**Background**

A supplier of wiring accessories fits steel edge clips to moulded cable ties by hand. An integrator wants an automated assembly machine with vibratory feeders that takes both parts loose, presses each clip home and delivers checked ties. The integrator adapts it to one customer's site, joins it to the line and closes off the area with its own interlocked fence.

The tie's head is 14 x 12 x 10 mm, with a pocket 10 deep, 8 wide and 6 high in one end. A 60 mm strap leaves the other end at right angles. The clip is 10 x 8 x 6 mm. A thousand loose ties fill about 8 litres, a thousand clips 0.7 litre.

**Goals**

- 1,000 good assemblies an hour, each clip pressed with at least 200 N.
- Every assembly inspected at the pocket's mouth and on the head's underside, where straps tear. Rejects stay apart from good ties.
- Two hours' run on one filling of ties. Clips may be topped up hourly.
- Good ties end in the customer's boxes, 205 x 165 x 125 mm; four stand at the machine.

**Constraints**

- Ten machines a year, at a works cost near 35,000 euros.
- Floor area 1.8 x 1.5 m; mass up to 400 kg; sections that pass a 1.0 m doorway.
- Ties are filled in from the floor, no higher than 1.6 m.
- Supplies: 230 V single phase, 600 W, and compressed air at 0.5 MPa, with peaks of 0.6 MPa.
- Staff lean on the table's edge or the filling point with up to 500 N.
- Dry factory hall. Emergency stop to ISO 13850, earthing to IEC 60204-1.
- The maker is a special-purpose machine builder with machining, sheet-metal, welding and fitting shops. Local suppliers offer castings, forgings, mouldings, extrusions, gears, heat treatment, grinding, coating and electronics.

**Design reasoning**

**1. What 1,000 an hour and 200 N ask**

An hour of 3,600 s leaves 3.6 s for each tie. A 25 mm air cylinder pushes π/4 x 25² x 0.5 = 245 N, and 294 N at 0.6 MPa. A 20 mm bore would give 157 N, which is too little. I use the 25 mm bore for all five pushers, so they share fittings and joints.

**2. Three islands, so that the bowls don't shake the press**

One large frame would put the bowls' vibration into the press and the camera, and would not pass the doorway. I use a cabinet of 580 x 600 mm and two separate stands, all of welded 40 x 40 x 3 mm tube. The plates on top are 15 mm aluminium; in steel, the deck and both stand tops would add about 60 kg.

**3. One carrier instead of a dial**

A six-nest dial overlaps its operations, but needs six hardened nests, all aligned. One carrier is fast enough:

- The tie shuttle moves 50 mm, and the pusher slides the tie into the carrier.
- The carrier moves 90 mm to the clip line.
- The clip shuttle brings a clip 35 mm, and a rod presses it in.

The steps take 0.3 + 0.2 + 0.2 + 0.6 + 0.25 + 0.2 + 0.45 + 0.2 + 0.4 + 0.3 = 3.1 s. Nearly every motion has two fixed ends, so the cost aim decides for air cylinders over servo axes. M6 stop bolts set the ends of the three slides. These run on size 15 ball guides.

**4. The press force ends in an anvil, not in a slide**

The carrier only holds the tie in place. Behind the head, 0.5 mm from the carrier, stands a steel station plate 14 mm thick and 148 mm wide. At 294 N, 175 mm above the deck, it sees 294 x 175 / (148 x 14² / 6) = 11 MPa.

A plain 12 mm aluminium post for the rod's cylinder would bend 1.4 mm at 245 N. The post therefore thickens to 32 mm toward its sole; I estimate 0.2 mm. The rod keeps 1 mm of stroke in hand when the clip is home.

**5. Tools that come off and go back to the same place**

Seven units stand on the deck with two 8 mm dowels each. Two round holes would jam on the error in their spacing. One dowel, the nearer to the work except under the camera, gets a round hole, and the other a slot 8.04 mm wide, with 2 mm between its end centres.

**6. Parts that arrive one way up**

- The tie bowl is 350 mm across, the clip bowl 230 mm. A wiper removes parts that lie on top of others. A vision sensor and an air jet return those that lie wrong.
- A magnet pulls 500 N at 200 W, and about 450 N at the 180 W that its controller allows, on leaves that lean 35°. This gives 450 x 0.115 x tan 35° = 36 N m on the tie bowl and 25 N m on the clip bowl. I expect resonance near 75 and 125 Hz, inside the controllers' 40 to 140 Hz.
- The tie drive's iron base weighs about 31 kg against some 16 kg that moves, and stands on rubber.
- Ties hang by their heads in a track with a 6 mm strap slot. Bought linear vibrators drive both tracks and the hopper's tray.
- As far as the carrier and the clip shuttle, each handover steps down, by 1 mm from bowl to track and 0.3 mm after that, into a flared mouth, so that no edge catches a part.

**7. Two hours of ties below 1.6 m**

Two hours need 16 litres. The straight upper part of the bin alone holds 405 x 432 x 113 mm = 19.8 litres. Its lid lies 1,404 mm above the floor, because the tray feeds just over the bowl's rim.

**8. Seeing two faces with one camera**

A guided rodless cylinder carries each tie 200 mm. A roller on a 25 mm lever runs in a slot sloping 10° and turns the gripper 90° on the way. A rotary actuator would do this too, but adds moving mass, tubes and a valve. At the far end the camera sees the head's underside directly and the pocket's mouth in a mirror.

A bad tie is dropped there into a bin. A good one goes back to 40 mm from the start and drops on a belt, which carries it to a box behind the cabinet. The air halt there is imprecise, but its error lies along the belt.

**9. Force needed and force available**

| Axis | Needs | Has |
|---|---|---|
| Clip rod | 200 N | 245 N |
| Carrier, 1.3 kg to 0.3 m/s in 10 mm | 6 N | 245 N |
| Transfer, 1.2 kg to 0.4 m/s in 10 mm | 10 N | 100 N |
| Each jaw, 3 g tie | under 1 N | 34 N |
| Belt | a few grams of ties, and friction | 1 N m / 15 mm = 67 N |

The moving masses are estimates.

**10. Stopping, wiring and tubes**

The emergency stop, or an open door in the fence, drops the contactor of the feeders and belt, and a valve that vents the air. On restart the pressure rises slowly, so vented slides creep home. The transfer's closed-centre valve can shut air in its cylinder, though; a valve that vents it isn't in the model yet and must be added before release. Controls sit in the closed lower cabinet; valves and air service unit are in the open bay above. Leads pass between them in sealed entry plates. The gripper's tubes hang in loops fixed at mid-stroke.

**Making ten a year**

- Frames: sawn tube, welded and powder coated.
- Panels, bowls, hopper and floor brackets: laser-cut sheet, folded or rolled. No press tools pay at this volume.
- Posts, mounts and supports: milled aluminium.
- Nests: stainless steel 420, milled soft, hardened and ground, because parts slide on them all day.
- Drive bases: sand cast iron with 1.2° draft, machined on top.
- Bought: cylinders, guides, vibrators, magnets, gripper, camera and controls.

**Assembly and service**

1. Weld and coat the frames; fit feet, panels, controls and door.
2. Lay the deck on trestles, add the feed rods' cylinders, set the dowelled units on it and screw these on from below.
3. Screw the deck to the cabinet; add the three slides' cylinders and set the stops.
4. Add tracks, transfer, guard and operator box.
5. Build each bowl drive on the bench, shim its 1 mm air gap in steps of 0.1 mm, screw it to its stand, turn in the clip drive's three catch screws until their rubber washers just touch, and fit the bowl.
6. Add the hopper, run leads and tubes, and tune the feeders.
7. At the site, level the islands, screw on the floor brackets, pack them where the floor is uneven and anchor them. Wire the fence's door switches to their lead.

The nests pass each other 0.5 mm apart, so a worn one comes off with its whole unit, which is unscrewed from the open bay once the parts above it and joined to it are off. Both return on their dowels.

**Check against the brief**

- Press force 200 N: met, 245 N at the cylinder; rod friction to be tested.
- 1,000 an hour: 3.1 s gives 1,160; to be tested, with the bowls' feed rate. A thousand ties take 3,100 s, which leaves 500 s an hour for stops when staff open the fence to change boxes or fill in parts.
- Inspection and sorting: both faces are seen; to be tested. Sorting after a loss of air is still open, as told below.
- Two hours of ties: met by volume; whether they run freely out of the hopper is to be tested. Hourly clips: met; 0.7 litre lies about 20 mm deep in the bowl. Filling them by hand is the price of having no second hopper.
- Boxes: met, four on the rear shelf; the belt fills only one of them, which staff must change about every 20 minutes.
- Floor area: met, 1,604 x 1,287 mm of 1,800 x 1,500 mm. Filling height: met, 1,404 mm of 1,600 mm.
- Mass: estimated at 314 kg; even 355 kg would pass the limit of 400 kg. To be weighed.
- Doorway: met; the widest section is 844 mm, and the door 1,000 mm.
- Power: to be tested. With the bowl magnets at their full 200 W, 481 W of magnets, vibrators and motor, plus 96 W at 24 V, would be 577 W, and the losses in the motor and the 24 V supply might use up the 23 W that are left. The controllers therefore cap the two bowl magnets at 180 W each. This makes 537 W and leaves 63 W for the losses; it may cost feed rate. Air: met; the forces in section 9 are those at 0.5 MPa, and a peak of 0.6 MPa puts only 11 MPa in the station plate.
- 500 N lean: met by calculation except for the floor brackets' screws, on a floor that holds the anchors. A load that presses down puts 14 MPa in the table's rail. On the hopper's end it tips with 130 N m against about 340 N m from the feeder's weight. The same force sideways at the lid, 500 x 1.4 = 700 N m, would tip the feeder, and the table's edge and the clip bowl can be pushed sideways too. Two brackets of 8 mm steel, at opposite corners, therefore bolt each island to the floor. The most that one anchor has to hold is 500 x 1,088 / 256 = 2.1 kN, at the clip feeder and without counting its weight; this bends the bracket with 2,100 x 32 / (60 x 8² / 6) = 105 MPa. One M6 screw holds each bracket, at the stands only 10 mm above the foot plate's lower edge, and would have to pull about 2,100 x 32 / 10 = 6.7 kN. If it gives, the bracket's toe levers more load on to the anchor. The screw's class and torque, or a second screw, must be worked out before release. The M10 anchors are packed with the machine, and whether the site's floor holds that pull is to be checked before they are set. A push on the clip bowl's rim would also pull 500 x 358 / 143 = 1.3 kN out of one rubber mount, which isn't made for pull. Three M8 catch screws with rubber washers under their heads therefore hold that drive down.
- Emergency stop and earthing: provided, except for the valve that vents the transfer's cylinder; to be tested.
- Dry hall: met; the frames are powder coated, and the controls' cabinet is closed.
- Cost: not costed; parts and shop hours have to be priced against the 35,000 euros. Air cylinders, bought vibrators and tool-free sheet work serve it.

Some points remain open. The guard is open on three sides for access, so the machine must not run without the integrator's fence. The emergency stop's safety relay therefore has a second two-channel input for the fence's door switches, whose lead ends behind the cabinet. Air, feeders and belt stay off while a door is open or nothing is wired to that lead. The operator box hangs on an open side, so the integrator must leave its face outside the fence; otherwise someone could reset and start the machine from within. Without air the gripper may drop an unchecked tie on the belt, which staff must take off before they restart. Sorting then hangs on their care, so either a gripper that a spring closes must replace this one, or the buyer must be asked. The press acts 31 mm off the middle of the station plate's narrow foot and asks 294 x 175 / 7 x 93 / 124 = 5.5 kN of the nearer M6 screw, so both need a torque wrench. The good tie still leans about 18° when it is let go, and may topple on the belt; whether it still reaches the box is to be tested.

design.py (build123d, millimetres) builds the pieces and their assembly, and ends with product, the parts list, where each made piece names the folder of its shop programs. Part 1 of 6:

FILE: design.py
"""Machine that presses a steel edge clip into the head of a cable tie: two bowl feeders, a hopper, five pushers and a transfer."""

import math
from collections import defaultdict, namedtuple
from contextlib import contextmanager
from functools import cache

from build123d import *


UP, DOWN, RIGHT, LEFT, BACK, FRONT = (0, 0, 1), (0, 0, -1), (1, 0, 0), (-1, 0, 0), (0, 1, 0), (0, -1, 0)
CUT = Mode.SUBTRACT

# Metric screws: ISO 261 pitch, ISO 273 clearance hole, counterbore; head diameter and key of ISO 4762 and ISO 7380
PITCH = {3: 0.5, 4: 0.7, 5: 0.8, 6: 1, 8: 1.25, 10: 1.5, 16: 2}
CLEAR = {3: 3.4, 4: 4.5, 5: 5.5, 6: 6.6, 8: 9, 10: 11}
SINK = {3: 6.5, 4: 8, 5: 10, 6: 11, 8: 15}
CAP_HEAD = {3: (5.5, 2.5), 4: (7, 3), 5: (8.5, 4), 6: (10, 5), 8: (13, 6), 10: (16, 8)}
BUTTON_HEAD = {3: (5.7, 2), 4: (7.6, 2.5), 5: (9.5, 3), 6: (10.5, 4), 8: (14, 5)}
DOWEL_D, DOWEL_L, DOWEL_DEPTH = 8, 24, 12
LEAD_IN, PRESS, JOURNAL_PRESS, BUSH_PRESS = 0.5, 0.02, 0.01, 0.04
DOWEL_BORE = DOWEL_D - PRESS
DOWEL_SLOT_W, DOWEL_SLOT_L = DOWEL_D + 0.04, 2  # a slot in the deck, and the distance between its ends' centres
RIVET_NUT = {4: (6, 10), 5: (7, 11)}  # hole and length of the flush rivet nuts that carry every thread in tube and sheet
GLAND_D, GLAND_HOLE, GLAND_PITCH, GLAND_NUT = 16, 16.2, 1.5, (22, 5)  # M16 glands grip the 230 V cords and the fence's lead
EARTH_STUD, EARTH_WASHER, PANEL_EARTH = (5, 12), (5.3, 10, 0.6), (25, 170)  # a flush stud in each sheet: on a panel from its flange, and above its middle

# Welded frames of 40 x 40 tube; the origin is on the floor under the cabinet's front left corner
TUBE, TUBE_WALL, TUBE_R = 40, 3, 7
PLATE, PAD = 15, 10
CABINET_X, CABINET_Y, CABINET_Z = 580, 600, 125
DECK_Z, BAY_Z = 900, 635
CABINET_TOP = DECK_Z - PLATE - PAD
CORNER_PADS = [(x, y) for x in (TUBE / 2, CABINET_X - TUBE / 2) for y in (TUBE / 2, CABINET_Y - TUBE / 2)]
DECK_PADS = [(CABINET_X / 2, TUBE / 2), (CABINET_X / 2, CABINET_Y - TUBE / 2), *[(x, y) for x in (TUBE / 2, CABINET_X - TUBE / 2) for y in (150, 450)]]
Stand = namedtuple("Stand", "x y length top")
STAND_WIDTH, STAND_Z = 400, 120
TIE_STAND, CLIP_STAND = Stand(625, -150, 700, 650), Stand(625, 400, STAND_WIDTH, 730)
FOOT_PLATE, FOOT_PLATE_CHAMFER, FOOT_AT = 120, 4, 84
FOOT_D, FOOT_PAD, FOOT_STEM, FOOT_HEIGHT = 78, 24, 16, 186
CASTOR_HOLES = [(x, y) for x in (15, 105) for y in (15, 105)]
CASTOR_PLATE, LEVELLER_AT, LEVELLER_D = 4, (42, 36), 56
WHEEL_AT, WHEEL_D, WHEEL_WIDTH = (68, 84, 36), 56, 24
FLOOR_SCREW = 75  # from each corner

# Cabinet sheets
PANEL, SHEET, FLANGE = 1.5, 2, 24
PANEL_GAP = 2
PANEL_Z = (CABINET_Z + TUBE + BAY_Z - TUBE) / 2
PANEL_HEIGHT = BAY_Z - CABINET_Z - 2 * TUBE - 2 * PANEL_GAP
FLANGE_SCREW, PANEL_SCREWS, BAY_SCREWS = 14, (-130, 130), (-150, 150)
HINGE_AT, HINGE_LEAF, HINGE_HEIGHT, HINGE_HOLE, HINGE_SPAN = (-4, CABINET_Y - TUBE - 1), 3, 50, 18, 15  # door on the operator's side
DOOR_HINGES, DOOR_SWING, DOOR_FLANGE = (-160, 160), 120, 12
HANDLE_Y, HANDLE_SPAN, HANDLE_REACH = 100, 96, 34
LOCK_Y, LOCK_D, LOCK_SPINDLE, LOCK_CAM, LOCK_NUT = 60, 19, 12, (35, 16, 2.5), (24, 4)  # quarter-turn lock, whose cam goes behind the post
LOCK_TURN, LOCK_LUG = 90, 30  # degrees
MAIN_SWITCH_AT, MAIN_SWITCH_SIDE, MAIN_SWITCH_DEPTH = (480, 555), 48, 56
TIE_MOUNT, TIE_MOUNT_Z, DOOR_LEAD_D = (19, 4), 485, 6  # it holds the switch's leads to the door
SHELF_ARM, SHELF_SCREWS = 500, (825, 857)  # the boxes' shelf
BOX_SIZE, BOX_R, BOX_WALL = (165, 205, 125), 30, 2
BOX_X, BOX_Y = (183, 392), (705, 977)
SHELF_RIM, SHELF_MARGIN = 16, 5
REJECT_BIN, REJECT_BIN_AT, REJECT_BIN_RIM = (116, 192, 50), (190, 116), 8

# Guard of 3030 profile with 8 mm slots, and 5 mm acrylic; it is open at the front, the back and the operator's side
PROFILE, SLOT, SLOT_LIP, SLOT_ROOM, SLOT_DEPTH, PROFILE_BORE, KEY_HOLE = 30, 8.2, 2.2, 16.5, 9, 6.8, 6.5
GUARD_HEIGHT, ACRYLIC, POST_THREADS, BEAM_THREAD = 305, 5, (22, 22), 22
GUARD_POSTS = [(x, y) for x in (PROFILE / 2, CABINET_X - PROFILE / 2) for y in (PROFILE / 2, CABINET_Y - PROFILE / 2)]
ROOF_Z = DECK_Z + GUARD_HEIGHT
WINDOW_Y, WINDOW_HEIGHT, PANEL_IN_SLOT = (184, 491), 203, 4
SIDE_PANEL_X, SIDE_PANEL_BRACKETS = CABINET_X - PROFILE / 2 - ACRYLIC / 2, (110, 535)
PARTITION_X, PARTITION_Y, PARTITION_HEIGHT, PARTITION_BRACKET = 263, (10, 590), 290, 520
WIDE_WASHER, ROOF_SLEEVE = {4: (4.3, 12, 1), 5: (5.3, 15, 1.2)}, (8.2, 11, ACRYLIC + 0.3)  # ISO 7093 washers and steel sleeves spare the acrylic
PARTITION_TAB, TAB_PLAY = 30, 0.6  # two tabs in the roof hold the partition's top
DEFLECTOR_Y, DEFLECTOR_Z, DEFLECTOR_REACH, DEFLECTOR_SCREWS = (40, 284), (79, 103, 160), 20, [(100, 152), (260, 152)]
CHUTE_WALL_Y, CHUTE_WALL_TOP = 250, 122
Bracket = namedtuple("Bracket", "t width foot screw")
PANEL_BRACKET, BEAM_BRACKET, BRACKET_HOLE = Bracket(3, 18, 26, 18), Bracket(5, 22, 32, 23), 45
FLOOR_BRACKET, FLOOR_BRACKET_AT = Bracket(8, 60, 50, 32), (60, 115)  # it bolts an island to the floor; its screw's place from the frame's corner, and above the floor
TOWER_AT, TOWER_D, TOWER_TIER, TOWER_TIERS_Z, TOWER_POLE, TOWER_BASE, TOWER_PCD = (516, 56), 45, 41, 314, 18, 70, 54
TOWER_SCREW_ANGLES = (90, 210, 330)

# Operator box
HMI_Y, HMI_Z, HMI_LENGTH, HMI_HEIGHT, HMI_DEPTH = 99, 1025, 280, 206, 71
CAP, CAP_PROUD, CAP_SPIGOT, CAP_SCREWS = 15, 2, 12, (-70, 70)
HMI_POST_SCREWS, HMI_BLOCK_HEIGHT, HMI_CABLE = (-65, 65), 60, (160, 950)
SCREEN_AT, SCREEN_CUTOUT, SCREEN_BEZEL, SCREEN_HOLES = -18, (192, 138), (208, 164), [(y, z) for y in (-90, 90) for z in (-76, 76)]  # 7 inch touch panel
SCREEN_DEPTH, CONTACT_DEPTH = 32, 38
BUTTON_AT, BUTTON_ROWS, BUTTON_HOLE = 108, (66, 18, -24, -66), 22.3  # IEC 60947-5-1 mounting hole
HMI_BLOCK_AT = (PROFILE / 2, HMI_Y + BUTTON_AT)

# The work: a tie that hangs by its head, and its clip
HEAD_L, HEAD_W, HEAD_H, STRAP_L, STRAP_W, STRAP_T = 14, 12, 10, 60, 3.6, 1.3
CLIP_L, CLIP_W, CLIP_H, CLIP_T = 10, 8, 6, 0.6
WORK_PLAY, CLIP_NEST_PLAY, STRAP_SLOT, STRAP_ROOM = 0.4, 0.2, 6, 66
LEDGE = 170  # heights of the stations are above the deck
WORK_HEIGHT = LEDGE + HEAD_H / 2
CLIP_LEDGE = WORK_HEIGHT - CLIP_H / 2
NEST_TOP, CLIP_NEST_TOP = LEDGE + HEAD_H + 0.5, CLIP_LEDGE + CLIP_H + 1

# A part goes down a step at each joint, and into a chamfered mouth (length, and width a side)
STEP_DOWN, OUTLET_DROP, NEST_MOUTH, TRACK_MOUTH = 0.3, 1, (1.5, 0.8), (15, 1.5)
TIE_SHUTTLE_LEDGE, TIE_TRACK_LEDGE, EXIT_LEDGE, CLIP_TRACK_LEDGE = LEDGE + STEP_DOWN, LEDGE + 2 * STEP_DOWN, LEDGE - STEP_DOWN, CLIP_LEDGE + STEP_DOWN
TIE_TRACK_TOP = TIE_TRACK_LEDGE + HEAD_H + 1

# The lines that the work stops on follow from the strokes
TIE_STROKE, CARRIER_STROKE, CLIP_STROKE, ROD_STROKE, TRANSFER_STROKE = 50, 90, 35, 20, 200
TIE_Y = 258
LOAD_Y = TIE_Y + TIE_STROKE
JOIN_Y = LOAD_Y + CARRIER_STROKE
CLIP_Y = JOIN_Y + CLIP_STROKE
NEST_GAP, TRACK_GAP = 0.5, 1
CARRIER_X = 306
SHUTTLE_X = CARRIER_X + HEAD_L + NEST_GAP
STATION_X = CARRIER_X - NEST_GAP - HEAD_L

# A shuttle is thinner than its part, so that the next part stops short of it; its outer face is given from its rod
TIE_NEST_T, CLIP_NEST_T = HEAD_L - 2 * NEST_GAP, CLIP_L - 2 * NEST_GAP
TIE_NEST_FACE, CLIP_NEST_FACE = TIE_NEST_T - HEAD_L / 2, HEAD_L / 2 - CLIP_NEST_T

# Pushers: each has its own frame, with y along its rod and the origin on the deck under the cylinder's shoulder; foot is the y of its post's screws
Pusher = namedtuple("Pusher", "x y heading height stroke foot drop")
CARRIER = Pusher(286, 55, 0, 130, CARRIER_STROKE, 27, 53)
TIE_SHUTTLE = Pusher(SHUTTLE_X + HEAD_L / 2, 90, 0, 160, TIE_STROKE, -15, 62)
CLIP_SHUTTLE = Pusher(SHUTTLE_X + HEAD_L / 2, 600, 180, 193, CLIP_STROKE, 27, 62)
TIE_ROD = Pusher(592, LOAD_Y, 90, WORK_HEIGHT, ROD_STROKE, 43, 68)
CLIP_ROD = Pusher(514, JOIN_Y, 90, WORK_HEIGHT, ROD_STROKE, 43, 68)
PUSHERS = (CARRIER, TIE_SHUTTLE, CLIP_SHUTTLE, TIE_ROD, CLIP_ROD)
POST_WIDTH, POST_THICK, POST_CROWN, POST_FOOT, POST_SOLE, POST_SCREWS = 32, 12, 18, 25, 10, (-9, 9)
POST_WINDOW, POST_WINDOW_Z = (12, 40), 68  # for tubes and lead
BUTTRESS, BUTTRESS_TOP, BUTTRESS_TOE = 32, 150, 50  # a feed rod's post thickens toward its sole, and gives 0.2 under the full thrust
BORE, BARREL_D, END_CAP_D, FRONT_CAP, REAR_CAP, PISTON = 25, 27, 31, 22, 18, 36  # round cylinder, bore 25
STROKE_SPARE = 0.5  # a stroke is made up to 1 too long and never too short, so a slide meets its stop bolts before the piston meets a cap
NOSE_D, NOSE_L, NOSE_NUT, ROD_D, ROD_TIP, ROD_THREAD, ROD_PITCH = 22, 22, 8, 10, 50, 22, 1.25  # M22 x 1.5 nose, M10 x 1.25 rod
NOSE_HOLE = NOSE_D + 0.2
PORT_D, PORT_DEPTH, PORT_FROM_END, FITTING_L = 9.7, 6, 10, 20  # R1/8
JOINT_START, JOINT_FACE, JOINT_D, JOINT_STUD, THIN_NUT = 40, 78, 26, 16, 5  # floating joint

# Size 15 ball guides
RAIL_W, RAIL_H, RAIL_PITCH, RAIL_SINK = 15, 12.5, 60, 5.3
SHORT_RAIL, LONG_RAIL = 130, 160
CARRIAGE_W, CARRIAGE_L, CARRIAGE_H, CARRIAGE_HOLES = 34, 57, 24, [(x, y) for x in (-13, 13) for y in (-13, 13)]
LUG, LUG_CROWN, CARRIAGE_THREAD = 8, 14, 5
Slide = namedtuple("Slide", "offset seat rail_y carriage_y base span tool_screws tool_dowels")
CARRIER_SLIDE = Slide(0, 85, 147, 105, 11, (JOINT_FACE, 143), (105, 129), (83, 138))
SHUTTLE_SLIDE = Slide(33, 106, 85, 60, 15, (32, 108), (60, 88), (40, 102))
TOOL_SCREW_RISE, TOOL_UNDER_HEAD = 5, 5
NEST_DOWEL, NEST_DOWEL_DEPTH = (4, 12), 7  # pressed into the mount, and a push fit in the nest
NEST_DOWEL_SEAT, NEST_DOWEL_HOLE = NEST_DOWEL[0] - PRESS, NEST_DOWEL[0] + PRESS
CARRIER_SUPPORT_W, CARRIER_SUPPORT_Y, PARTITION_SCREWS = 36, (70, 227), (95, 200)
SHUTTLE_SUPPORT_W, SUPPORT_BEAM, INSIDE_R, MILL_R = 24, 18, 10, 5
NEST_NOSE, CARRIER_NOSE, NEST_FLOOR, NEST_BODY_Y, CARRIER_BODY_Y, TOOL_ARM, NEST_R = 12, 16, 10, 100, 190, 15, 6

# Each end of a slide's travel is set at the head of a stop bolt, which stands STOP_REACH out of its lug and is locked by a nut
STOP_BOLT, STOP_HEAD, STOP_NUT, STOP_REACH, STOP_LUG, STOP_EDGE, RAIL_RELIEF = (6, 20), (10, 4), 3, 13, 12, 8, (12, 6)
SHUTTLE_STOPS, SHUTTLE_STOP_Z = (SHUTTLE_SLIDE.span[0], 138), 138  # the heads' faces, along the rod
CARRIER_KEEL, CARRIER_HOME_Z, CARRIER_END_Z = (225, 240), CARRIER_SLIDE.seat - STOP_EDGE, 146

# Ball plungers of 2 to 5 N brake the ties, and push a head against the carrier's front wall, which is its datum
PLUNGER, PLUNGER_BALL, PLUNGER_TRAVEL = (4, 9), 2.5, 0.8
QUEUE_PLUNGERS = (245, 298)

# Feed rods and their guides. The tie pusher leaves the queue half a millimetre behind the station's face;
# the clip rod has 1 of stroke left when the clip is home. Each is set at its floating joint
FEED_ROD_D, FEED_ROD_PLAY, ROD_NOSE, TIE_NOSE_D, CLIP_NOSE_D = 16, 0.05, 24, 8, 7.5
ROD_FLATS, ROD_FLATS_L, NOSE_RELIEF = 14, 8, (5.5, 1.5)
QUEUE_X, OVERTRAVEL = STATION_X + HEAD_L - 0.5, 1
ROD_END_X = {TIE_ROD: QUEUE_X + HEAD_L, CLIP_ROD: STATION_X + 2 * HEAD_L - OVERTRAVEL}
GUIDE_X, BUSH_D, BUSH_L = 385, 20, 20

# Joining station
STATION_Y, STATION_TOP = (293, 441), NEST_TOP + 0.5
SCALLOP_R, SCALLOP_DEPTH, SCALLOP_Z = 60, 1.2, LEDGE - STRAP_ROOM - 4  # it leads a head that stands out of the carrier back in
RETAINER_Y, RETAINER_LIP, RETAINER_TONGUE, RETAINER, RETAINER_SCREWS = (TIE_Y - 8, 410), (324, 383), (LOAD_Y - 5, LOAD_Y + 12), 8, (330, 394)
TIE_SWITCHES, PROXIMITY_L = [(SHUTTLE_X + 1, TIE_Y), (CARRIER_X + HEAD_L / 2, LOAD_Y)], 30  # a slide starts only when its tie is home
SWITCH_RECESS, SWITCH_NUT = 0.5, (8, 2.5)
STOP_Y, STOP_Z, STOP_SCREWS, STOP_T = (JOIN_Y + CARRIER_NOSE + 1, STATION_Y[1]), (122, 157, 182), [(434, 130), (434, 162)], HEAD_L + NEST_GAP + 0.2
QUEUE, EXIT_BOTTOM, EXIT_SCREW_Y, EXIT_SCREW_Z, EXIT_SCREW_SINK, GRIP_LENGTH = 5, 140, 10, (146, 160), 5.5, 6
PICK_X = QUEUE_X - QUEUE * HEAD_L
EXIT_LENGTH = STATION_X - PICK_X - GRIP_LENGTH

# What stands on the deck has two dowels, and is screwed on from below while the deck lies on trestles: x, y, heading, screws and dowels along its own y
# The first dowel goes in a slot, and keeps the unit from turning; the second, nearer the work, goes in a round hole and places it
Footing = namedtuple("Footing", "x y heading screws dowels")
SHORT_FOOTING_L, SHORT_FOOTING, LONG_FOOTING = 56, ((-7, 7), (-20, 20)), ((-62, 62), (-44, 44))
COLUMN_Y = SHUTTLE_STOPS[1] + STOP_REACH + STOP_LUG - SHORT_FOOTING_L / 2
CAMERA_AT, HOOD_WIDTH, CAMERA_POST, CAMERA_MID = (213, 395, 1085), 78, (20, SHORT_FOOTING_L, 210), 62
CAMERA_POST_AT = (CAMERA_AT[0] - (HOOD_WIDTH + CAMERA_POST[0]) / 2, CAMERA_AT[1] + CAMERA_MID)
FOOTINGS = {
    "carrier": Footing(CARRIER.x, CARRIER.y + CARRIER_SLIDE.rail_y, 0, *LONG_FOOTING),
    "tie shuttle": Footing(TIE_SHUTTLE.x + SHUTTLE_SLIDE.offset, TIE_SHUTTLE.y + COLUMN_Y, 0, *SHORT_FOOTING),
    "clip shuttle": Footing(CLIP_SHUTTLE.x + SHUTTLE_SLIDE.offset, CLIP_SHUTTLE.y - COLUMN_Y, CLIP_SHUTTLE.heading, *SHORT_FOOTING),
    "tie pusher": Footing(GUIDE_X, LOAD_Y, 90, *SHORT_FOOTING),
    "clip rod": Footing(GUIDE_X, JOIN_Y, 90, *SHORT_FOOTING),
    "station": Footing(STATION_X + HEAD_L / 2, sum(STATION_Y) / 2, 0, *LONG_FOOTING),
    "camera": Footing(*CAMERA_POST_AT, 0, *SHORT_FOOTING),
}

# Size 140 linear vibrators and their tracks. A vibrator feeds toward its own -x only, so all three stand the same way round
VIBRATOR_L, VIBRATOR_W, VIBRATOR_H, VIBRATOR_SOLE, VIBRATOR_BAR, VIBRATOR_THROW = 170, 50, 85, 8, (130, 14), 0.3
VIBRATOR_LEAD_Z = 26
VIBRATOR_FEET = [(x, y) for x in (-78, 78) for y in (-16, 16)]
VIBRATOR_TAPS = [(x, y) for x in (-50, 50) for y in (-20, 20)]
SPINE_BASE, SPINE_RIB, SPINE_SCREWS = 6, 15, (-35, 35)
TRACK_END, TRACK_DEPTH, TIE_RAIL, CLIP_TRACK_W, WEB_R = 740, 24, 12, 24, 10
TIE_TRACK_X, CLIP_TRACK_X = SHUTTLE_X + HEAD_L + TRACK_GAP, SHUTTLE_X + CLIP_L + TRACK_GAP
TIE_VIBRATOR_AT, CLIP_VIBRATOR_AT = (470, TIE_Y), (485, CLIP_Y + (CLIP_TRACK_W + STRAP_SLOT) / 2)
SEAT, SUPPORT_ROD, SUPPORT_ROD_D = 10, 38, 14
COVER_SCREWS, COVER_END, TIE_COVER_Y, CLIP_COVER_Y, SIGHT_SLOT = (360, 535, 710), 720, 10.5, 8, 5
# Full-track sensors: a beam through the rails at the ties' heads, which touch in a queue, and an inductive switch under the clips
BEAM_X, BEAM_HEIGHT, BEAM_GAP, BEAM_HOLE, CLIP_SWITCH_X = 567, TIE_TRACK_LEDGE + HEAD_H / 2, 22, 4, 600
BEAM_HEAD, BEAM_THREAD_L, BEAM_REACH = 7, 10, 4.5

# Transfer: guided rodless cylinder, bore 16, with a wrist that a cam slot turns
TRANSFER_X, TRANSFER_PLATE, TRANSFER_Y, TRANSFER_Z = 105, 12, 218, 1145
RODLESS_L, RODLESS_W, RODLESS_H, END_PLATE, SLIDER_L, RODLESS_AXIS, GUIDE_RODS = 312, 75, 40, 12, 75, 18, 26
RODLESS_HOLES = [(y, z) for y in (-150, 150) for z in (-14, 14)]
SLIDER_HOLES = [(y, z) for y in (-17, 17) for z in (-25, 25)]
ABSORBER_AT, ABSORBER_L = 32, 48
TRANSFER_POST_Y, TRANSFER_POST, TRANSFER_FOOT, TRANSFER_SCREWS = 205, (15, 80, 285), 32, (-25, 25)
TRANSFER_PLATE_SCREWS, CAM_SCREW_Z = (-22, 22), 1050
GRIPPER_TIE_AT = (TRANSFER_X, TRANSFER_POST_Y, 965)  # a tie mount holds the fixed end of the gripper's tubes and lead
WRIST_Z = DECK_Z + WORK_HEIGHT
SLIDER_FACE = TRANSFER_X + TRANSFER_PLATE + RODLESS_H
SLIDER_Y = TRANSFER_Y + TRANSFER_STROKE / 2
HANGER_Y, HANGER_BLOCK, HANGER_PLATE, HANGER_BOTTOM, HANGER_NECK = (-20, 36), 27, 12, -18, (21, 31)  # about the wrist's axis
WRIST_BEARING, WRIST_SPACER, WRIST_SHOULDER, WRIST_OPENING = (10, 22, 6), 10, 13, 19  # bearing 6900
WRIST_SEAT, SPACER_D, SPACER_BORE = WRIST_BEARING[1] - PRESS, WRIST_BEARING[1] - 0.1, WRIST_OPENING - 1
WRIST_JOURNAL = WRIST_BEARING[0] - 0.01  # g6: the shaft already carries the gripper when it goes in, so it is pushed in by hand
WRIST_FLANGE_D, WRIST_FLANGE, WRIST_FLANGE_GAP, WRIST_SHAFT_L, WRIST_FLAT = 34, 8, 1, 38, 4.5
WRIST_TURN, LEVER_R, LEVER_THICK, LEVER_HUB, LEVER_END = 90, 25, 9, 22, 14
ROLLER_D, ROLLER_W, ROLLER_PLAY = 13, 9, 0.1
ROLLER_REACH = LEVER_R * math.sin(math.radians(WRIST_TURN / 2))
CAM_SLOPE = math.degrees(math.atan2(2 * ROLLER_REACH, TRANSFER_STROKE))
CAM_Y, CAM_Z, CAM_BACK = (110, 342), (1038, 1107), 3
GRIPPER_BODY, GRIPPER_GUIDE, GRIPPER_SCREWS, JAW, JAW_AT, JAW_STROKE = (42, 30, 24), (10, 38, 14), (-11, 11), (15, 5, 8), 7.5, 3  # parallel gripper, bore 16
GRIPPER_PORTS, GRIP_RESERVE, DROP_AT = (10, 26), 1, 40  # each jaw has stroke left when it grips; on the way back the transfer halts over the belt
GRIPPER_X = SLIDER_FACE + WRIST_FLANGE_GAP + WRIST_FLANGE
JAW_X = GRIPPER_X + GRIPPER_BODY[0] + GRIPPER_GUIDE[0]
FINGER_BACK, FINGER_L, JAW_SCREWS = 4, PICK_X + GRIP_LENGTH - 1 - JAW_X, (4, 11)

# Camera station
HOOD_L, HOOD_Z, HOOD_R, LENS_HOLE = 108, (-42, 72), 48, 32
HOOD_SIDE = [(0, HOOD_Z[0]), (HOOD_L, HOOD_Z[0], 10), (HOOD_L, HOOD_Z[1], HOOD_R), (0, HOOD_Z[1])]
RING_LIGHT, RING_SCREWS = (66, 18), (-24, 24)
CAMERA_BODY, CAMERA_L, CAMERA_SCREWS, CAMERA_POST_SCREWS, CAMERA_BRACKET = 29, 42, (-10, 10), (-13, 13), 40
CAMERA_BRACKET_T = (HOOD_WIDTH - CAMERA_BODY) / 2 - SHEET
# At the end of the transfer a mirror shows the camera the mouth of the pocket
MIRROR_AT, MIRROR, MIRROR_BLOCK, MIRROR_SCREWS = (256.5, LOAD_Y - TRANSFER_STROKE), (15, 2), (34, 20), (-28, -15)
MIRROR_TURN = math.degrees(math.atan2(CAMERA_AT[1] - MIRROR_AT[1], CAMERA_AT[0] - MIRROR_AT[0])) / 2

# Conveyor
CONVEYOR_AT, DRUM_PITCH, CONVEYOR_W, CONVEYOR_SIDE, CONVEYOR_SIDE_H = (219, 430, 940), 350, 60, 8, 66
DRUM_D, DRUM_SHOULDER, DRUM_BEARING, DRUM_OPENING, BELT, BELT_W = 30, 17.5, (15, 24, 5), 21, 1.5, 58  # bearing 6802, clearance C3, since its thin inner ring is pressed on
DRUM_SEAT, DRUM_END_PLAY = DRUM_BEARING[1], 0.3  # the outer ring is a push fit in an H7 seat, and stands clear of its floor
BED, BED_SCREWS, CONVEYOR_FEET, CONVEYOR_FOOT, CONVEYOR_FOOT_SCREWS, CONVEYOR_SIDE_SCREW = (300, 24), (-120, 120), (-100, 100), 20, (-9, 9), 14
CONVEYOR_SCREWS = [(y, 0) for y in BED_SCREWS] + [(y, DECK_Z + CONVEYOR_SIDE_SCREW - CONVEYOR_AT[2]) for y in CONVEYOR_FEET]
MOTOR_SIDE, MOTOR_L, MOTOR_FLANGE, MOTOR_SHAFT, MOTOR_SHAFT_L, MOTOR_FLAT, DRUM_SET_SCREW = 60, 105, 30, 8, 28, 3, 10
MOTOR_HOLES = [(y, z) for y in (-24.75, 24.75) for z in (-24.75, 24.75)]  # 70 mm bolt circle

# Bowl feeders: hand 1 feeds anticlockwise. Heights are above the floor; angles are those of the anticlockwise bowl
Feeder = namedtuple("Feeder", "x y hand stand base_d base step mounts_r packs_r top_d floor_z bowl_d rim_z pan_d pan_z skirt pan_start lane tooling")
# A spiral (width, sweep) climbs 4 degrees to a level ledge that carries one row of parts. A wiper (angle, gap) takes off what lies on top or on edge;
# a vision sensor watches the ledge, and a jet blows every part that lies wrong back into the bowl. Ties pass head first with the pocket up, clips closed end first.
# The rest go through a gate in the wall (angle) into a curved lane (mouth, radius, width at the outlet)
Tooling = namedtuple("Tooling", "spiral sweep ledge wiper gate mouth curve width")
TIE_TOOLING = Tooling(20, 585, 10, (-140, 19), -30, 20, 150, HEAD_W + WORK_PLAY)
CLIP_TOOLING = Tooling(12, 650, 6, (-18, 7), 25, 10.5, 100, CLIP_W + WORK_PLAY)
FEEDER_X, TIE_FEEDER_Y, CLIP_FEEDER_Y = 825, 50, 600
TIE_PAN_Z, CLIP_PAN_Z = DECK_Z + TIE_TRACK_LEDGE + OUTLET_DROP, DECK_Z + CLIP_TRACK_LEDGE + OUTLET_DROP
TIE_FEEDER = Feeder(FEEDER_X, TIE_FEEDER_Y, 1, TIE_STAND, 320, 40, 15, 120, 115, 280, 953, 350, 1085, 505, TIE_PAN_Z, 65, (210, 172), TIE_Y - TIE_FEEDER_Y, TIE_TOOLING)
CLIP_FEEDER = Feeder(FEEDER_X, CLIP_FEEDER_Y, -1, CLIP_STAND, 250, 25, 15, 95, 80, 220, 985, 230, 1088, 360, CLIP_PAN_Z, 54, (258, 214), CLIP_FEEDER_Y - CLIP_Y, CLIP_TOOLING)
BASE_DRAFT, BASE_EDGE_R, BASE_SINK = 1.2, 3, (14, 7)
MOUNT_D, MOUNT_H, MOUNT_STUD, MOUNT_ANGLES = 30, 30, 14, (90, 210, 330)
CATCH_ANGLES, CATCH_WASHER = (0, 120, 240), (8.4, 30, 6)  # screws with rubber under their heads hold the clip drive down when someone leans on its bowl
COVER_STEP, COVER_PLAY, COVER_GAP, COVER_SCREW_ANGLES, COVER_CABLE_ANGLE, COVER_CABLE_Z, COVER_SEAM, SEAM = 4, 0.4, 8, (75, 135, 195), 180, 85, 105, 0.4
DRIVE_GAP, TOP_PLATE, PACK_ANGLES, PACK_LEAN = 165, 20, (30, 150, 270), 35  # so steep that the parts hop up the spiral
LEAF_L, LEAF_W, LEAF_T, LEAF_CLAMP, LEAF_WASHER, LEAF_BORE = 160, 30, 4, 24, 2, 10.3  # close holes, so that the air gap keeps within 0.25
LEAF_HOLE = (LEAF_L - LEAF_CLAMP) / 2
BLOCK_BACK, BLOCK_SCREWS = -30, (0, -20)
MAGNET_SEAT, MAGNET_CORE, MAGNET_SOLE, ARMATURE, AIR_GAP, MAGNET_SHIM = (100, 50, 40), (66, 40), 6, 14, 1, 1
MAGNET_HOLES, ARMATURE_HOLES = [(x, y) for x in (-42, 42) for y in (-17, 17)], (-18, 18)
HUB_D, HUB_BORE, BOWL_SCREWS_R, BOWL_SCREW_ANGLES, BOWL_FLOOR = 110, 40, 40, (90, 210, 330), 6
SPIRAL_T, SPIRAL_BANK, LANDING, LANDING_DROP, GATE_SWEEP, FENCE = 3, 6, 45, 0.5, 35, 12
WIPER_L, JET_LEAD, JET_Z, JET_D, JET_NUT, JET_FITTING_L, PAN_SLOT, SLOT_END = 40, 11, 5.5, 2, (8, 4.7), 14, 8, 30
SELECTOR, SELECTOR_POST, SELECTOR_POST_AT, SELECTOR_POST_SCREWS = (36, 24, 32), (20, 30, 505), (911, 417), (-8, 8)
CLIP_SELECTOR_Z, CLIP_SELECTOR_DIP = 485, 40  # above the clip stand
BOWL_TWIST, OUTLET_GAP = 0.25, 2.5

# Hopper: its origin is on the stand, in the middle of the pedestal's face toward the bowl
HOPPER_AT = (1083, TIE_FEEDER_Y, TIE_STAND.top)
PEDESTAL_L, PEDESTAL_W, PEDESTAL_H, PEDESTAL_R = 232, 370, 430, 8
PEDESTAL_FOOT, PEDESTAL_RIM, HOPPER_FEET = 5, 34, [(x, y) for x in (22, 210) for y in (-130, 130)]
HOPPER_BASE_SCREWS, HOPPER_SHELF_W, HOPPER_WINDOW = [(x, y) for x in (70, 162) for y in (-160, 160)], 80, (188, 238)
BIN_X, BIN_W, BIN_WAIST, BIN_SHOULDER, BIN_TOP = (8, 417), 436, 505, 629, 752
BIN_Z, BIN_FOOT_W = PEDESTAL_H + PLATE, PEDESTAL_W - 2 * SHEET
BIN_SCREWS, BIN_FLANGE_START, BIN_CORNER_R, BIN_LAP, BIN_RELIEF = (280, 390), 30, 8, 10, 1
LID_X, LID_PLAY = (-36, 268), 0.5
LID_STOP = (120, 15)
GATE_Z, FUNNEL_W, FUNNEL_X = 497, 208, 200
TRAY_X, TRAY_W, TRAY_Z, TRAY_TOP, TRAY_NOSE_R = (-178, 215), 230, BIN_Z + 4, 492, 18
CRADLE_T, CRADLE_ARM, CRADLE_SPAN, CRADLE_WEB = 12, 30, 150, 60  # it carries the tray's walls, so that the tray rings well above its 50 Hz
CRADLE_SCREWS = [(s * CRADLE_SPAN / 2, y) for s in (-1, 1) for y in (-102, -35, 35, 102)]
SPILL_X, SPILL_W, SPILL_SCREWS = (-125, 24), 358, [(12, -150), (12, 150)]
# Two sensors on the gate wall look down past the tray's sides: one at the fill on the bowl's floor, the other at the ledge
LEVEL_SENSOR_AT, LEVEL_SENSOR_DIP, LEVEL_SENSOR_W, LEVEL_SENSOR_Y, TIE_SELECTOR_Y = (-14, 0, 596), 45, 11, 130, -157
LEVEL_SENSOR_SCREWS, LEVEL_TAB, LEVEL_LEAD_AT = (-12, 12), (3, 38), (45, 135)
LEVEL_SENSOR = Pos(*LEVEL_SENSOR_AT) * Rot(0, -LEVEL_SENSOR_DIP, 0)

# Controls: the plate faces the door; places on it are (y, z)
CONTROL_X, CONTROL_SIZE = 543, (480, 420)
CONTROL_PADS = [(y, z) for y in (130, 470) for z in (CABINET_Z + 1.5 * TUBE, BAY_Z - 1.5 * TUBE)]
DIN_ROWS, DIN_L, DIN_W, DIN_H, DIN_SCREWS = (510, 390), 440, 35, 7.5, (-200, 0, 200)  # EN 60715 top-hat rail
Module = namedtuple("Module", "y z width height depth")
BREAKER, CONTACTOR, SAFETY_RELAY = Module(490, DIN_ROWS[0], 36, 85, 72), Module(435, DIN_ROWS[0], 45, 77, 86), Module(385, DIN_ROWS[0], 22.5, 99, 114)
POWER_SUPPLY, MAINS_TERMINALS = Module(325, DIN_ROWS[0], 55, 90, 100), Module(200, DIN_ROWS[0], 124, 50, 47)
PLC, VISION_UNIT, SIGNAL_TERMINALS = Module(290, DIN_ROWS[1], 130, 90, 86), Module(160, DIN_ROWS[1], 50, 90, 100), MAINS_TERMINALS._replace(y=445, z=DIN_ROWS[1])
CONTROLLER, CONTROLLER_Y, CONTROLLER_Z, CONTROLLER_EARS = (56, 104, 95), (100, 164, 228, 292, 356), 272, (-58, 58)
CONTROL_SCREWS = [(CABINET_Y / 2 + s, z) for s in DIN_SCREWS for z in DIN_ROWS] + [(y, CONTROLLER_Z + s) for y in CONTROLLER_Y for s in CONTROLLER_EARS]
BOARD_AT, BOARD_SIZE, BOARD_T, STANDOFF, STANDOFF_HOLE = (464, 272), (140, 70), 1.6, 8, 4.2
BOARD_PLUGS, PLUG_H = {"supply": (-60, 0), "inputs": (0, 22), "valves": (0, -22)}, 9
BOARD_HOLES = [(x, y) for x in (-65, 65) for y in (-30, 30)]
MAINS_GLAND_AT, GROMMET_SMALL, ENTRY_HOLE = (400, 500), 16, 50
FENCE_GLAND_AT = (360, SAFETY_RELAY.y)  # for the lead to the fence's door switches
BAY_HOLES = {"power": (330, 240), "signal": (330, 450)}
ENTRY_LEADS = {"power": (7, 7, 7, 4, 3, 4, 7, 7), "signal": (8, 8, 6, 5, 3, 4, 7, 6, 4, 4, 4)}  # each lead has its own sealed way through the shelf
ENTRY_RINGS = ((16, 8), (6, 3))  # radius, and the number of ways
MANIFOLD_AT, VALVES, VALVE_PITCH, MANIFOLD_SCREWS = (240, 350), 9, 19, (-97, 97)
VALVE_COILS = VALVES + 1  # the transfer's valve has two
AIR_UNIT_AT, AIR_UNIT_SCREWS, AIR_UNIT_Z = (180, 515), (-90, 90), 110
SENSOR_BOXES, SENSOR_BOX_SCREWS, SENSOR_PORT_Z, SENSOR_PORTS = [(420, 340), (495, 340)], (-70, 70), 36, [(x, y) for y in (-50, -30, -10, 10, 30, 50) for x in (-11, 11)]
BAY_UNIT_SCREWS = [*[(MANIFOLD_AT[0] + s, MANIFOLD_AT[1]) for s in MANIFOLD_SCREWS], *[(AIR_UNIT_AT[0] + s, AIR_UNIT_AT[1]) for s in AIR_UNIT_SCREWS],
                   *[(x, y + s) for x, y in SENSOR_BOXES for s in SENSOR_BOX_SCREWS]]
CABLE_HOLE, WIRING_X = 25, 395
DECK_HOLES = {"transfer": (140, 402), "camera": (150, 530), "panel": (60, 275), "tower": TOWER_AT, "beam": (470, 200), "tie track": (470, 335), "clip track": (485, 508), "station": (284, 480)}
HOPPER_CABLE_AT, HOPPER_GLAND_AT = (1150, 140), (HOPPER_AT[0] + PEDESTAL_L / 2, 115)
PLATE_EARTH, DOOR_EARTH, DECK_EARTH = (90, 450), (480, 380), REJECT_BIN_AT  # a stand's earth screw is under its bowl
FLOOR_EARTH, SHELF_EARTH = (350, 150), (375, 175)


# ---------------------------------------------------------------- features


def at(point, way=UP):
    """A place whose z points the given way."""
    return Plane(origin=point, z_dir=way).location


def polar(r, angle, z=0):
    return (r * math.cos(math.radians(angle)), r * math.sin(math.radians(angle)), z)


def both(size):
    return (-size / 2, size / 2)


def block(xs, ys, zs, mode=Mode.ADD):
    with Locations((sum(xs) / 2, sum(ys) / 2, sum(zs) / 2)):
        Box(abs(xs[1] - xs[0]), abs(ys[1] - ys[0]), abs(zs[1] - zs[0]), mode=mode)


def boss(spots, way, d, length, mode=Mode.ADD):
    with Locations(*[at(p, way) for p in spots]):
        Cylinder(d / 2, length, align=(Align.CENTER, Align.CENTER, Align.MIN), mode=mode)


def hexagon(spot, way, across_flats, length, mode=Mode.ADD):
    with BuildSketch(Plane(origin=spot, z_dir=way)) as s:
        RegularPolygon(across_flats / 2, 6, major_radius=False)
    extrude(s.sketch, length, dir=way, mode=mode)


def drilled(spots, way, d, depth):
    boss(spots, way, d, depth, CUT)


def tapped(spots, way, m, depth, pitch=None):
    """A blind thread, with its core hole three pitches deeper."""
    pitch = pitch or PITCH[m]
    drilled(spots, way, m, depth)
    drilled(spots, way, round(m - pitch + 0.01, 1), depth + 3 * pitch)


def riveted(spots, way, m, wall):
    drilled(spots, way, RIVET_NUT[m][0], wall)


def led_in(spots, way, d):
    """The chamfer at the mouth of a seat."""
    with Locations(*[at(p, way) for p in spots]):
        Cone(d / 2 + LEAD_IN, d / 2, LEAD_IN, align=(Align.CENTER, Align.CENTER, Align.MIN), mode=CUT)


def seat(spots, way, d, depth):
    drilled(spots, way, d, depth)
    led_in(spots, way, d)


def counterbored(spots, way, m, depth, sink=None):
    drilled(spots, way, CLEAR[m], depth)
    drilled(spots, way, SINK[m], sink or m + 0.5)


def footed(footing, x=0, y=0):
    """Threads and dowel seats in the underside of what stands on the deck."""
    tapped([(x, y + s, 0) for s in footing[0]], UP, 6, 17)
    seat([(x, y + s, 0) for s in footing[1]], UP, DOWEL_BORE, DOWEL_DEPTH)


def outline(corners, plane=Plane.XY):
    """A sketch through corners (u, v) or (u, v, radius)."""
    with BuildSketch(plane) as s:
        Polygon(*[c[:2] for c in corners], align=None)
        for u, v, r in (c for c in corners if len(c) == 3):
            fillet(s.vertices().sort_by_distance((u, v, 0))[0], r)
    return s.sketch


def prism(axis, corners, span, mode=Mode.ADD):
    """An outline drawn along "x" (corners are y, z), "y" (x, z) or "z" (x, y)."""
    low, high = sorted(span)
    plane, way = {"x": (Plane.YZ.offset(low), RIGHT), "y": (Plane.XZ.offset(-low), BACK), "z": (Plane.XY.offset(low), UP)}[axis]
    extrude(outline(corners, plane), high - low, dir=way, mode=mode)


def rounded(us, vs, r):
    return [(us[0], vs[0], r), (us[1], vs[0], r), (us[1], vs[1], r), (us[0], vs[1], r)]


def groove(xs, ys, zs, mouth):
    """A groove along x, which a part enters at xs[1]."""
    (end, inlet), (length, flare) = xs, mouth
    throat = inlet + math.copysign(length, end - inlet)
    prism("z", [(end, ys[0]), (throat, ys[0]), (inlet, ys[0] - flare), (inlet, ys[1] + flare), (throat, ys[1]), (end, ys[1])], zs, CUT)


def turned(profile, axis="z", mode=Mode.ADD):
    """A profile of (radius, length along the axis), revolved."""
    plane, about = {"x": (Plane(origin=(0, 0, 0), x_dir=BACK, z_dir=DOWN), Axis.X), "y": (Plane.XY, Axis.Y), "z": (Plane.XZ, Axis.Z)}[axis]
    revolve(outline(profile, plane), about, mode=mode)


def folded(axis, path, t, span, r=None):
    """Sheet that lies to the left of the path, bent at each corner with inside radius r."""
    r, points = r or t, [Vector(*p) for p in path]
    ways = [(b - a).normalized() for a, b in zip(points, points[1:])]
    near, far = [], []
    for p, before, after in zip(points, ways[:1] + ways, ways + ways[-1:]):
        across = Vector(-before.Y - after.Y, before.X + after.X)
        q, turn = p + across * (t / (1 + before.dot(after))), before.cross(after).Z
        radii = ((), ()) if abs(turn) < 1e-6 else ((r + t,), (r,)) if turn > 0 else ((r,), (r + t,))
        near.append((p.X, p.Y, *radii[0]))
        far.append((q.X, q.Y, *radii[1]))
    prism(axis, near + far[::-1], span)


def tray(length, width, depth, t):
    """A sheet on z = 0 with four flanges folded up and open corners."""
    for axis, across, along in (("y", length, width), ("x", width, length)):
        folded(axis, [(-across / 2, depth), (-across / 2, 0), (across / 2, 0), (across / 2, depth)], t, both(along - 4 * t - 2))


def sector(radii, angles, zs, mode=Mode.ADD):
    """Part of a ring about z."""
    plane = Plane(origin=(0, 0, 0), x_dir=polar(1, angles[0]), z_dir=polar(1, angles[0] - 90))
    revolve(outline([(radii[0], zs[0]), (radii[1], zs[0]), (radii[1], zs[1]), (radii[0], zs[1])], plane), Axis.Z, angles[1] - angles[0], mode=mode)


def frame_of(pusher):
    return Pos(pusher.x, pusher.y, DECK_Z) * Rot(0, 0, pusher.heading)


def spot(place, x, y, z=0):
    """Where a point of a place lies."""
    return tuple((place * Pos(x, y, z)).position)


def along(place, way):
    """A direction of a place, in the machine's frame."""
    return tuple(round(v, 6) for v in Vector(spot(place, *way)) - place.position)


def foot_screws(pusher):
    """A cylinder post's two screws, in its pusher's frame."""
    return [(x, pusher.foot) for x in POST_SCREWS]


def on_deck(footing, offsets):
    return [spot(Pos(footing.x, footing.y) * Rot(0, 0, footing.heading), 0, s)[:2] for s in offsets]


def dowel_slots():
    """Each slot lies along the y of its place, in line with its round hole."""
    return [Pos(f.x, f.y) * Rot(0, 0, f.heading) * Pos(0, f.dowels[0]) for f in FOOTINGS.values()]


def deck_grommets():
    return [*DECK_HOLES.values(), *(spot(frame_of(u), 0, u.drop)[:2] for u in PUSHERS)]


def entry_ways():
    return [polar(r, 360 * k / count) for r, count in ENTRY_RINGS for k in range(count)]


def stand_pads(stand):
    return [(x, y) for x in (TUBE / 2, stand.length - TUBE / 2) for y in (TUBE / 2, STAND_WIDTH - TUBE / 2)]


def rail_holes(length):
    return (-RAIL_PITCH, 0, RAIL_PITCH) if length == LONG_RAIL else both(RAIL_PITCH)


# Angle brackets on the deck: the leg's outer face, and the way that the foot points
PANEL_BRACKETS = [(PARTITION_X + ACRYLIC, PARTITION_BRACKET, 0), *[(SIDE_PANEL_X, y, 180) for y in SIDE_PANEL_BRACKETS]]
BEAM_BRACKETS = [(BEAM_X, TIE_Y - BEAM_GAP + BEAM_BRACKET.t, -90), (BEAM_X, TIE_Y + BEAM_GAP, -90)]
TRANSFER_FOOT_X = -TRANSFER_POST[0] - TRANSFER_FOOT + 12


# ---------------------------------------------------------------- frames and stands


def square_tube(length):
    """Frame tube along x, about its middle."""
    prism("x", rounded(both(TUBE), both(TUBE), TUBE_R), both(length))
    prism("x", rounded(both(TUBE - 2 * TUBE_WALL), both(TUBE - 2 * TUBE_WALL), TUBE_R - TUBE_WALL), both(length), CUT)


def mitred_rail(length):
    """Its long side is toward -y."""
    with BuildPart() as p:
        square_tube(length)
        for s in (-1, 1):
            split(bisect_by=Plane(origin=(s * (length - TUBE) / 2, 0, 0), z_dir=(s, 1, 0)), keep=Keep.BOTTOM)
    return p.part


def plain_tube(length):
    with BuildPart() as p:
        square_tube(length)
    return p.part


@cache
def make_cabinet_front_rail():
    return mitred_rail(CABINET_X)


@cache
def make_cabinet_side_rail():
    return mitred_rail(CABINET_Y)


@cache
def make_long_stand_rail():
    return mitred_rail(TIE_STAND.length)


@cache
def make_short_stand_rail():
    return mitred_rail(STAND_WIDTH)


def post_length(bottom, top):
    return top - PLATE - PAD - bottom - 2 * TUBE


@cache
def make_tie_stand_post():
    return plain_tube(post_length(STAND_Z, TIE_STAND.top))


@cache
def make_clip_stand_post():
    return plain_tube(post_length(STAND_Z, CLIP_STAND.top))


def cabinet_post(hinged):
    """Along x, which is up when it stands; the faces +y and +z look along the cabinet's sides."""
    middle, inset = PANEL_Z - (CABINET_Z + CABINET_TOP) / 2, FLANGE_SCREW - TUBE / 2
    with BuildPart() as p:
        square_tube(post_length(CABINET_Z, DECK_Z))
        riveted([(middle + s, inset, TUBE / 2) for s in PANEL_SCREWS], DOWN, 5, TUBE_WALL)
        if hinged:
            across = CABINET_Y - TUBE / 2 - HINGE_AT[1] - HINGE_HOLE
            riveted([(middle + h + s, across, -TUBE / 2) for h in DOOR_HINGES for s in (-HINGE_SPAN, HINGE_SPAN)], UP, 5, TUBE_WALL)
        else:
            riveted([(middle + s, TUBE / 2, inset) for s in PANEL_SCREWS], FRONT, 5, TUBE_WALL)
    return p.part


@cache
def make_cabinet_post():
    return cabinet_post(False)


@cache
def make_hinge_post():
    return cabinet_post(True)


@cache
def make_bay_front_rail():
    with BuildPart() as p:
        square_tube(CABINET_X - 2 * TUBE)
        riveted([(x, TUBE / 2, TUBE / 2 - FLANGE_SCREW) for x in BAY_SCREWS], FRONT, 5, TUBE_WALL)
    return p.part


@cache
def make_bay_side_rail():
    return plain_tube(CABINET_Y - 2 * TUBE)

@cache
def make_shelf_arm():
    with BuildPart() as p:
        square_tube(SHELF_ARM)
        riveted([(y - CABINET_Y + TUBE - SHELF_ARM / 2, 0, TUBE / 2) for y in SHELF_SCREWS], DOWN, 5, TUBE_WALL)
    return p.part


@cache
def make_pad():
    with BuildPart() as p:
        block(both(TUBE), both(TUBE), (0, PAD))
        drilled([(0, 0, PAD)], DOWN, 6, PAD)
    return p.part


def corner_plate():
    c, size = FOOT_PLATE_CHAMFER, FOOT_PLATE
    prism("z", [(c, 0), (size - c, 0), (size, c), (size, size - c), (size - c, size), (c, size), (0, size - c), (0, c)], (-PLATE, 0))


@cache
def make_foot_plate():
    with BuildPart() as p:
        corner_plate()
        drilled([(FOOT_AT, FOOT_AT, 0)], DOWN, FOOT_STEM, PLATE)
        tapped([(FLOOR_BRACKET_AT[0], 0, FLOOR_BRACKET_AT[1] - STAND_Z)], BACK, 6, 14)
    return p.part


@cache
def make_castor_plate():
    with BuildPart() as p:
        corner_plate()
        drilled([(x, y, 0) for x, y in CASTOR_HOLES], DOWN, 6, PLATE)
        drilled([(FLOOR_SCREW, FLOOR_SCREW, 0)], DOWN, 5, PLATE)
        tapped([(FLOOR_BRACKET_AT[0], 0, FLOOR_BRACKET_AT[1] - CABINET_Z)], BACK, 6, 14)
    return p.part


def stand_top(feeder):
    """The plate with its screws, the holes of the bowl drive's mounts and the earth screw's thread; its top is z = 0."""
    stand = feeder.stand
    block((0, stand.length), (0, STAND_WIDTH), (-PLATE, 0))
    counterbored([(x, y, 0) for x, y in stand_pads(stand)], DOWN, 6, PLATE)
    middle = Pos(feeder.x - stand.x, feeder.y - stand.y)
    drilled([spot(middle, *polar(feeder.mounts_r, a)) for a in MOUNT_ANGLES], DOWN, CLEAR[8], PLATE)
    drilled([spot(middle, 0, 0)], DOWN, 5, PLATE)


@cache
def make_tie_stand_top():
    with BuildPart() as p:
        stand_top(TIE_FEEDER)
        x0, y0 = HOPPER_AT[0] - TIE_STAND.x, HOPPER_AT[1] - TIE_STAND.y
        drilled([(x0 + x, y0 + y, 0) for x, y in HOPPER_FEET], DOWN, 6, PLATE)
        drilled([(HOPPER_CABLE_AT[0] - TIE_STAND.x, HOPPER_CABLE_AT[1] - TIE_STAND.y, 0)], DOWN, CABLE_HOLE, PLATE)
        drilled([(HOPPER_GLAND_AT[0] - TIE_STAND.x, HOPPER_GLAND_AT[1] - TIE_STAND.y, 0)], DOWN, GLAND_D, PLATE)
    return p.part


@cache
def make_clip_stand_top():
    with BuildPart() as p:
        stand_top(CLIP_FEEDER)
        drilled([(SELECTOR_POST_AT[0] - CLIP_STAND.x, SELECTOR_POST_AT[1] - CLIP_STAND.y + y, 0) for y in SELECTOR_POST_SCREWS], DOWN, CLEAR[6], PLATE)
        middle = Pos(CLIP_FEEDER.x - CLIP_STAND.x, CLIP_FEEDER.y - CLIP_STAND.y)
        drilled([spot(middle, *polar(CLIP_FEEDER.mounts_r, a)) for a in CATCH_ANGLES], DOWN, CLEAR[10], PLATE)
    return p.part


@cache
def make_deck():
    top = lambda points: [(x, y, 0) for x, y, *_ in points]
    with BuildPart() as p:
        block((0, CABINET_X), (0, CABINET_Y), (-PLATE, 0))
        counterbored(top(DECK_PADS), DOWN, 6, PLATE)
        counterbored([(x, y, -PLATE) for x, y in (*GUARD_POSTS, HMI_BLOCK_AT)], UP, 8, PLATE)
        drilled(top(s for f in FOOTINGS.values() for s in on_deck(f, f.screws)), DOWN, CLEAR[6], PLATE)
        seat(top(on_deck(f, f.dowels)[1] for f in FOOTINGS.values()), DOWN, DOWEL_D, PLATE)
        with BuildSketch() as slots:
            with Locations(*dowel_slots()):
                SlotCenterToCenter(DOWEL_SLOT_L, DOWEL_SLOT_W, rotation=90)
        extrude(slots.sketch, -PLATE, mode=CUT)
        chamfer(p.edges(Select.LAST).group_by(Axis.Z)[-1], LEAD_IN)
        drilled(top(spot(frame_of(u), *s) for u in PUSHERS for s in foot_screws(u)), DOWN, 6, PLATE)
        drilled(top((TRANSFER_X + TRANSFER_FOOT_X, TRANSFER_POST_Y + s) for s in TRANSFER_SCREWS), DOWN, 6, PLATE)
        drilled(top((v[0] + x, v[1] + y) for v in (TIE_VIBRATOR_AT, CLIP_VIBRATOR_AT) for x, y in VIBRATOR_FEET), DOWN, 5, PLATE)
        for bracket, several in ((PANEL_BRACKET, PANEL_BRACKETS), (BEAM_BRACKET, BEAM_BRACKETS)):
            drilled(top(spot(Pos(x, y), *polar(bracket.screw, a)) for x, y, a in several), DOWN, 5, PLATE)
        drilled(top([DECK_EARTH]), DOWN, 5, PLATE)
        drilled(top((CONVEYOR_AT[0] + x, CONVEYOR_AT[1] + y) for x in CONVEYOR_FOOT_SCREWS for y in CONVEYOR_FEET), DOWN, CLEAR[5], PLATE)
        drilled(top(deck_grommets()), DOWN, CABLE_HOLE, PLATE)
    return p.part


# ---------------------------------------------------------------- cabinet sheets


def panel_earth(width):
    return (width / 2 - PANEL_EARTH[0], -PANEL_EARTH[1], 0)


def closing_panel(width):
    with BuildPart() as p:
        tray(width, PANEL_HEIGHT, FLANGE, PANEL)
        drilled([(-width / 2, y, FLANGE_SCREW) for y in PANEL_SCREWS], RIGHT, CLEAR[5], width)
        drilled([panel_earth(width)], UP, EARTH_STUD[0], PANEL)
    return p.part


@cache
def make_front_panel():
    return closing_panel(CABINET_X - 2 * TUBE)


@cache
def make_feeder_side_panel():
    return closing_panel(CABINET_Y - 2 * TUBE)


@cache
def make_door():
    """Its outer face is x = 0; y is the cabinet's."""
    half = PANEL_HEIGHT / 2
    with BuildPart() as p:
        folded("y", [(DOOR_FLANGE, half), (0, half), (0, -half), (DOOR_FLANGE, -half)], PANEL, (TUBE + PANEL_GAP, CABINET_Y - TUBE - PANEL_GAP))
        drilled([(0, HINGE_AT[1] - HINGE_HOLE, h + s) for h in DOOR_HINGES for s in (-HINGE_SPAN, HINGE_SPAN)], RIGHT, CLEAR[5], PANEL)
        drilled([(0, HANDLE_Y, z) for z in both(HANDLE_SPAN)], RIGHT, CLEAR[5], PANEL)
        drilled([(0, DOOR_EARTH[0], DOOR_EARTH[1] - PANEL_Z)], RIGHT, CLEAR[5], PANEL)
        drilled([(0, LOCK_Y, 0)], RIGHT, LOCK_D + 0.2, PANEL)
        drilled([(0, MAIN_SWITCH_AT[0], MAIN_SWITCH_AT[1] - PANEL_Z)], RIGHT, BUTTON_HOLE, PANEL)
    return p.part


@cache
def make_cabinet_floor():
    inset = TUBE + PANEL_GAP
    with BuildPart() as p:
        prism("z", rounded((inset, CABINET_X - inset), (inset, CABINET_Y - inset), 5), (0, PANEL))
        drilled([(x, y, 0) for x in (FLOOR_SCREW, CABINET_X - FLOOR_SCREW) for y in (FLOOR_SCREW, CABINET_Y - FLOOR_SCREW)], UP, CLEAR[5], PANEL)
        drilled([(*g, 0) for g in (MAINS_GLAND_AT, FENCE_GLAND_AT)], UP, GLAND_HOLE, PANEL)
        drilled([(*FLOOR_EARTH, 0)], UP, EARTH_STUD[0], PANEL)
    return p.part


def on_shelf(x, y):
    """The bay's shelf is drawn flanges up, and lies turned over about y."""
    return (CABINET_X / 2 - x, y - CABINET_Y / 2, 0)


@cache
def make_bay_shelf():
    # It is the roof of the controls: a bead of silicone seals its edges and corners to the frame, and is left off
    width = CABINET_Y - 2 * TUBE
    with BuildPart() as p:
        tray(CABINET_X - 2 * TUBE - 1, width, FLANGE, SHEET)
        drilled([(x, -width / 2, FLANGE_SCREW) for x in BAY_SCREWS], BACK, CLEAR[5], width)
        drilled([on_shelf(*h) for h in BAY_HOLES.values()], UP, ENTRY_HOLE, SHEET)
        drilled([on_shelf(*SHELF_EARTH)], UP, EARTH_STUD[0], SHEET)
        riveted([on_shelf(*s) for s in BAY_UNIT_SCREWS], UP, 4, SHEET)
    return p.part


@cache
def make_box_shelf():
    with BuildPart() as p:
        tray(BOX_X[1] - BOX_X[0] + BOX_SIZE[0] + 2 * SHELF_MARGIN, BOX_Y[1] - BOX_Y[0] + BOX_SIZE[1] + 2 * SHELF_MARGIN, SHELF_RIM, SHEET)
        drilled([(x - sum(BOX_X) / 2, y - sum(BOX_Y) / 2, 0) for x in BOX_X for y in SHELF_SCREWS], UP, CLEAR[5], SHEET)
    return p.part


@cache
def make_control_plate():
    """Its face is z = 0, seen from the door."""
    seen = lambda y, z: (CABINET_Y / 2 - y, z - PANEL_Z, 0)
    with BuildPart() as p:
        prism("z", rounded(both(CONTROL_SIZE[0]), both(CONTROL_SIZE[1]), 5), (-SHEET, 0))
        drilled([seen(*s) for s in CONTROL_PADS], DOWN, CLEAR[6], SHEET)
        riveted([seen(*s) for s in CONTROL_SCREWS], DOWN, 4, SHEET)
        riveted([seen(*PLATE_EARTH)], DOWN, 5, SHEET)
        drilled([seen(BOARD_AT[0] + x, BOARD_AT[1] + y) for x, y in BOARD_HOLES], DOWN, STANDOFF_HOLE, SHEET)
    return p.part


@cache
def make_valve_board():
    with BuildPart() as p:
        block(both(BOARD_SIZE[0]), both(BOARD_SIZE[1]), (0, BOARD_T))
        drilled([(x, y, 0) for x, y in BOARD_HOLES], UP, 3.2, BOARD_T)
    return p.part
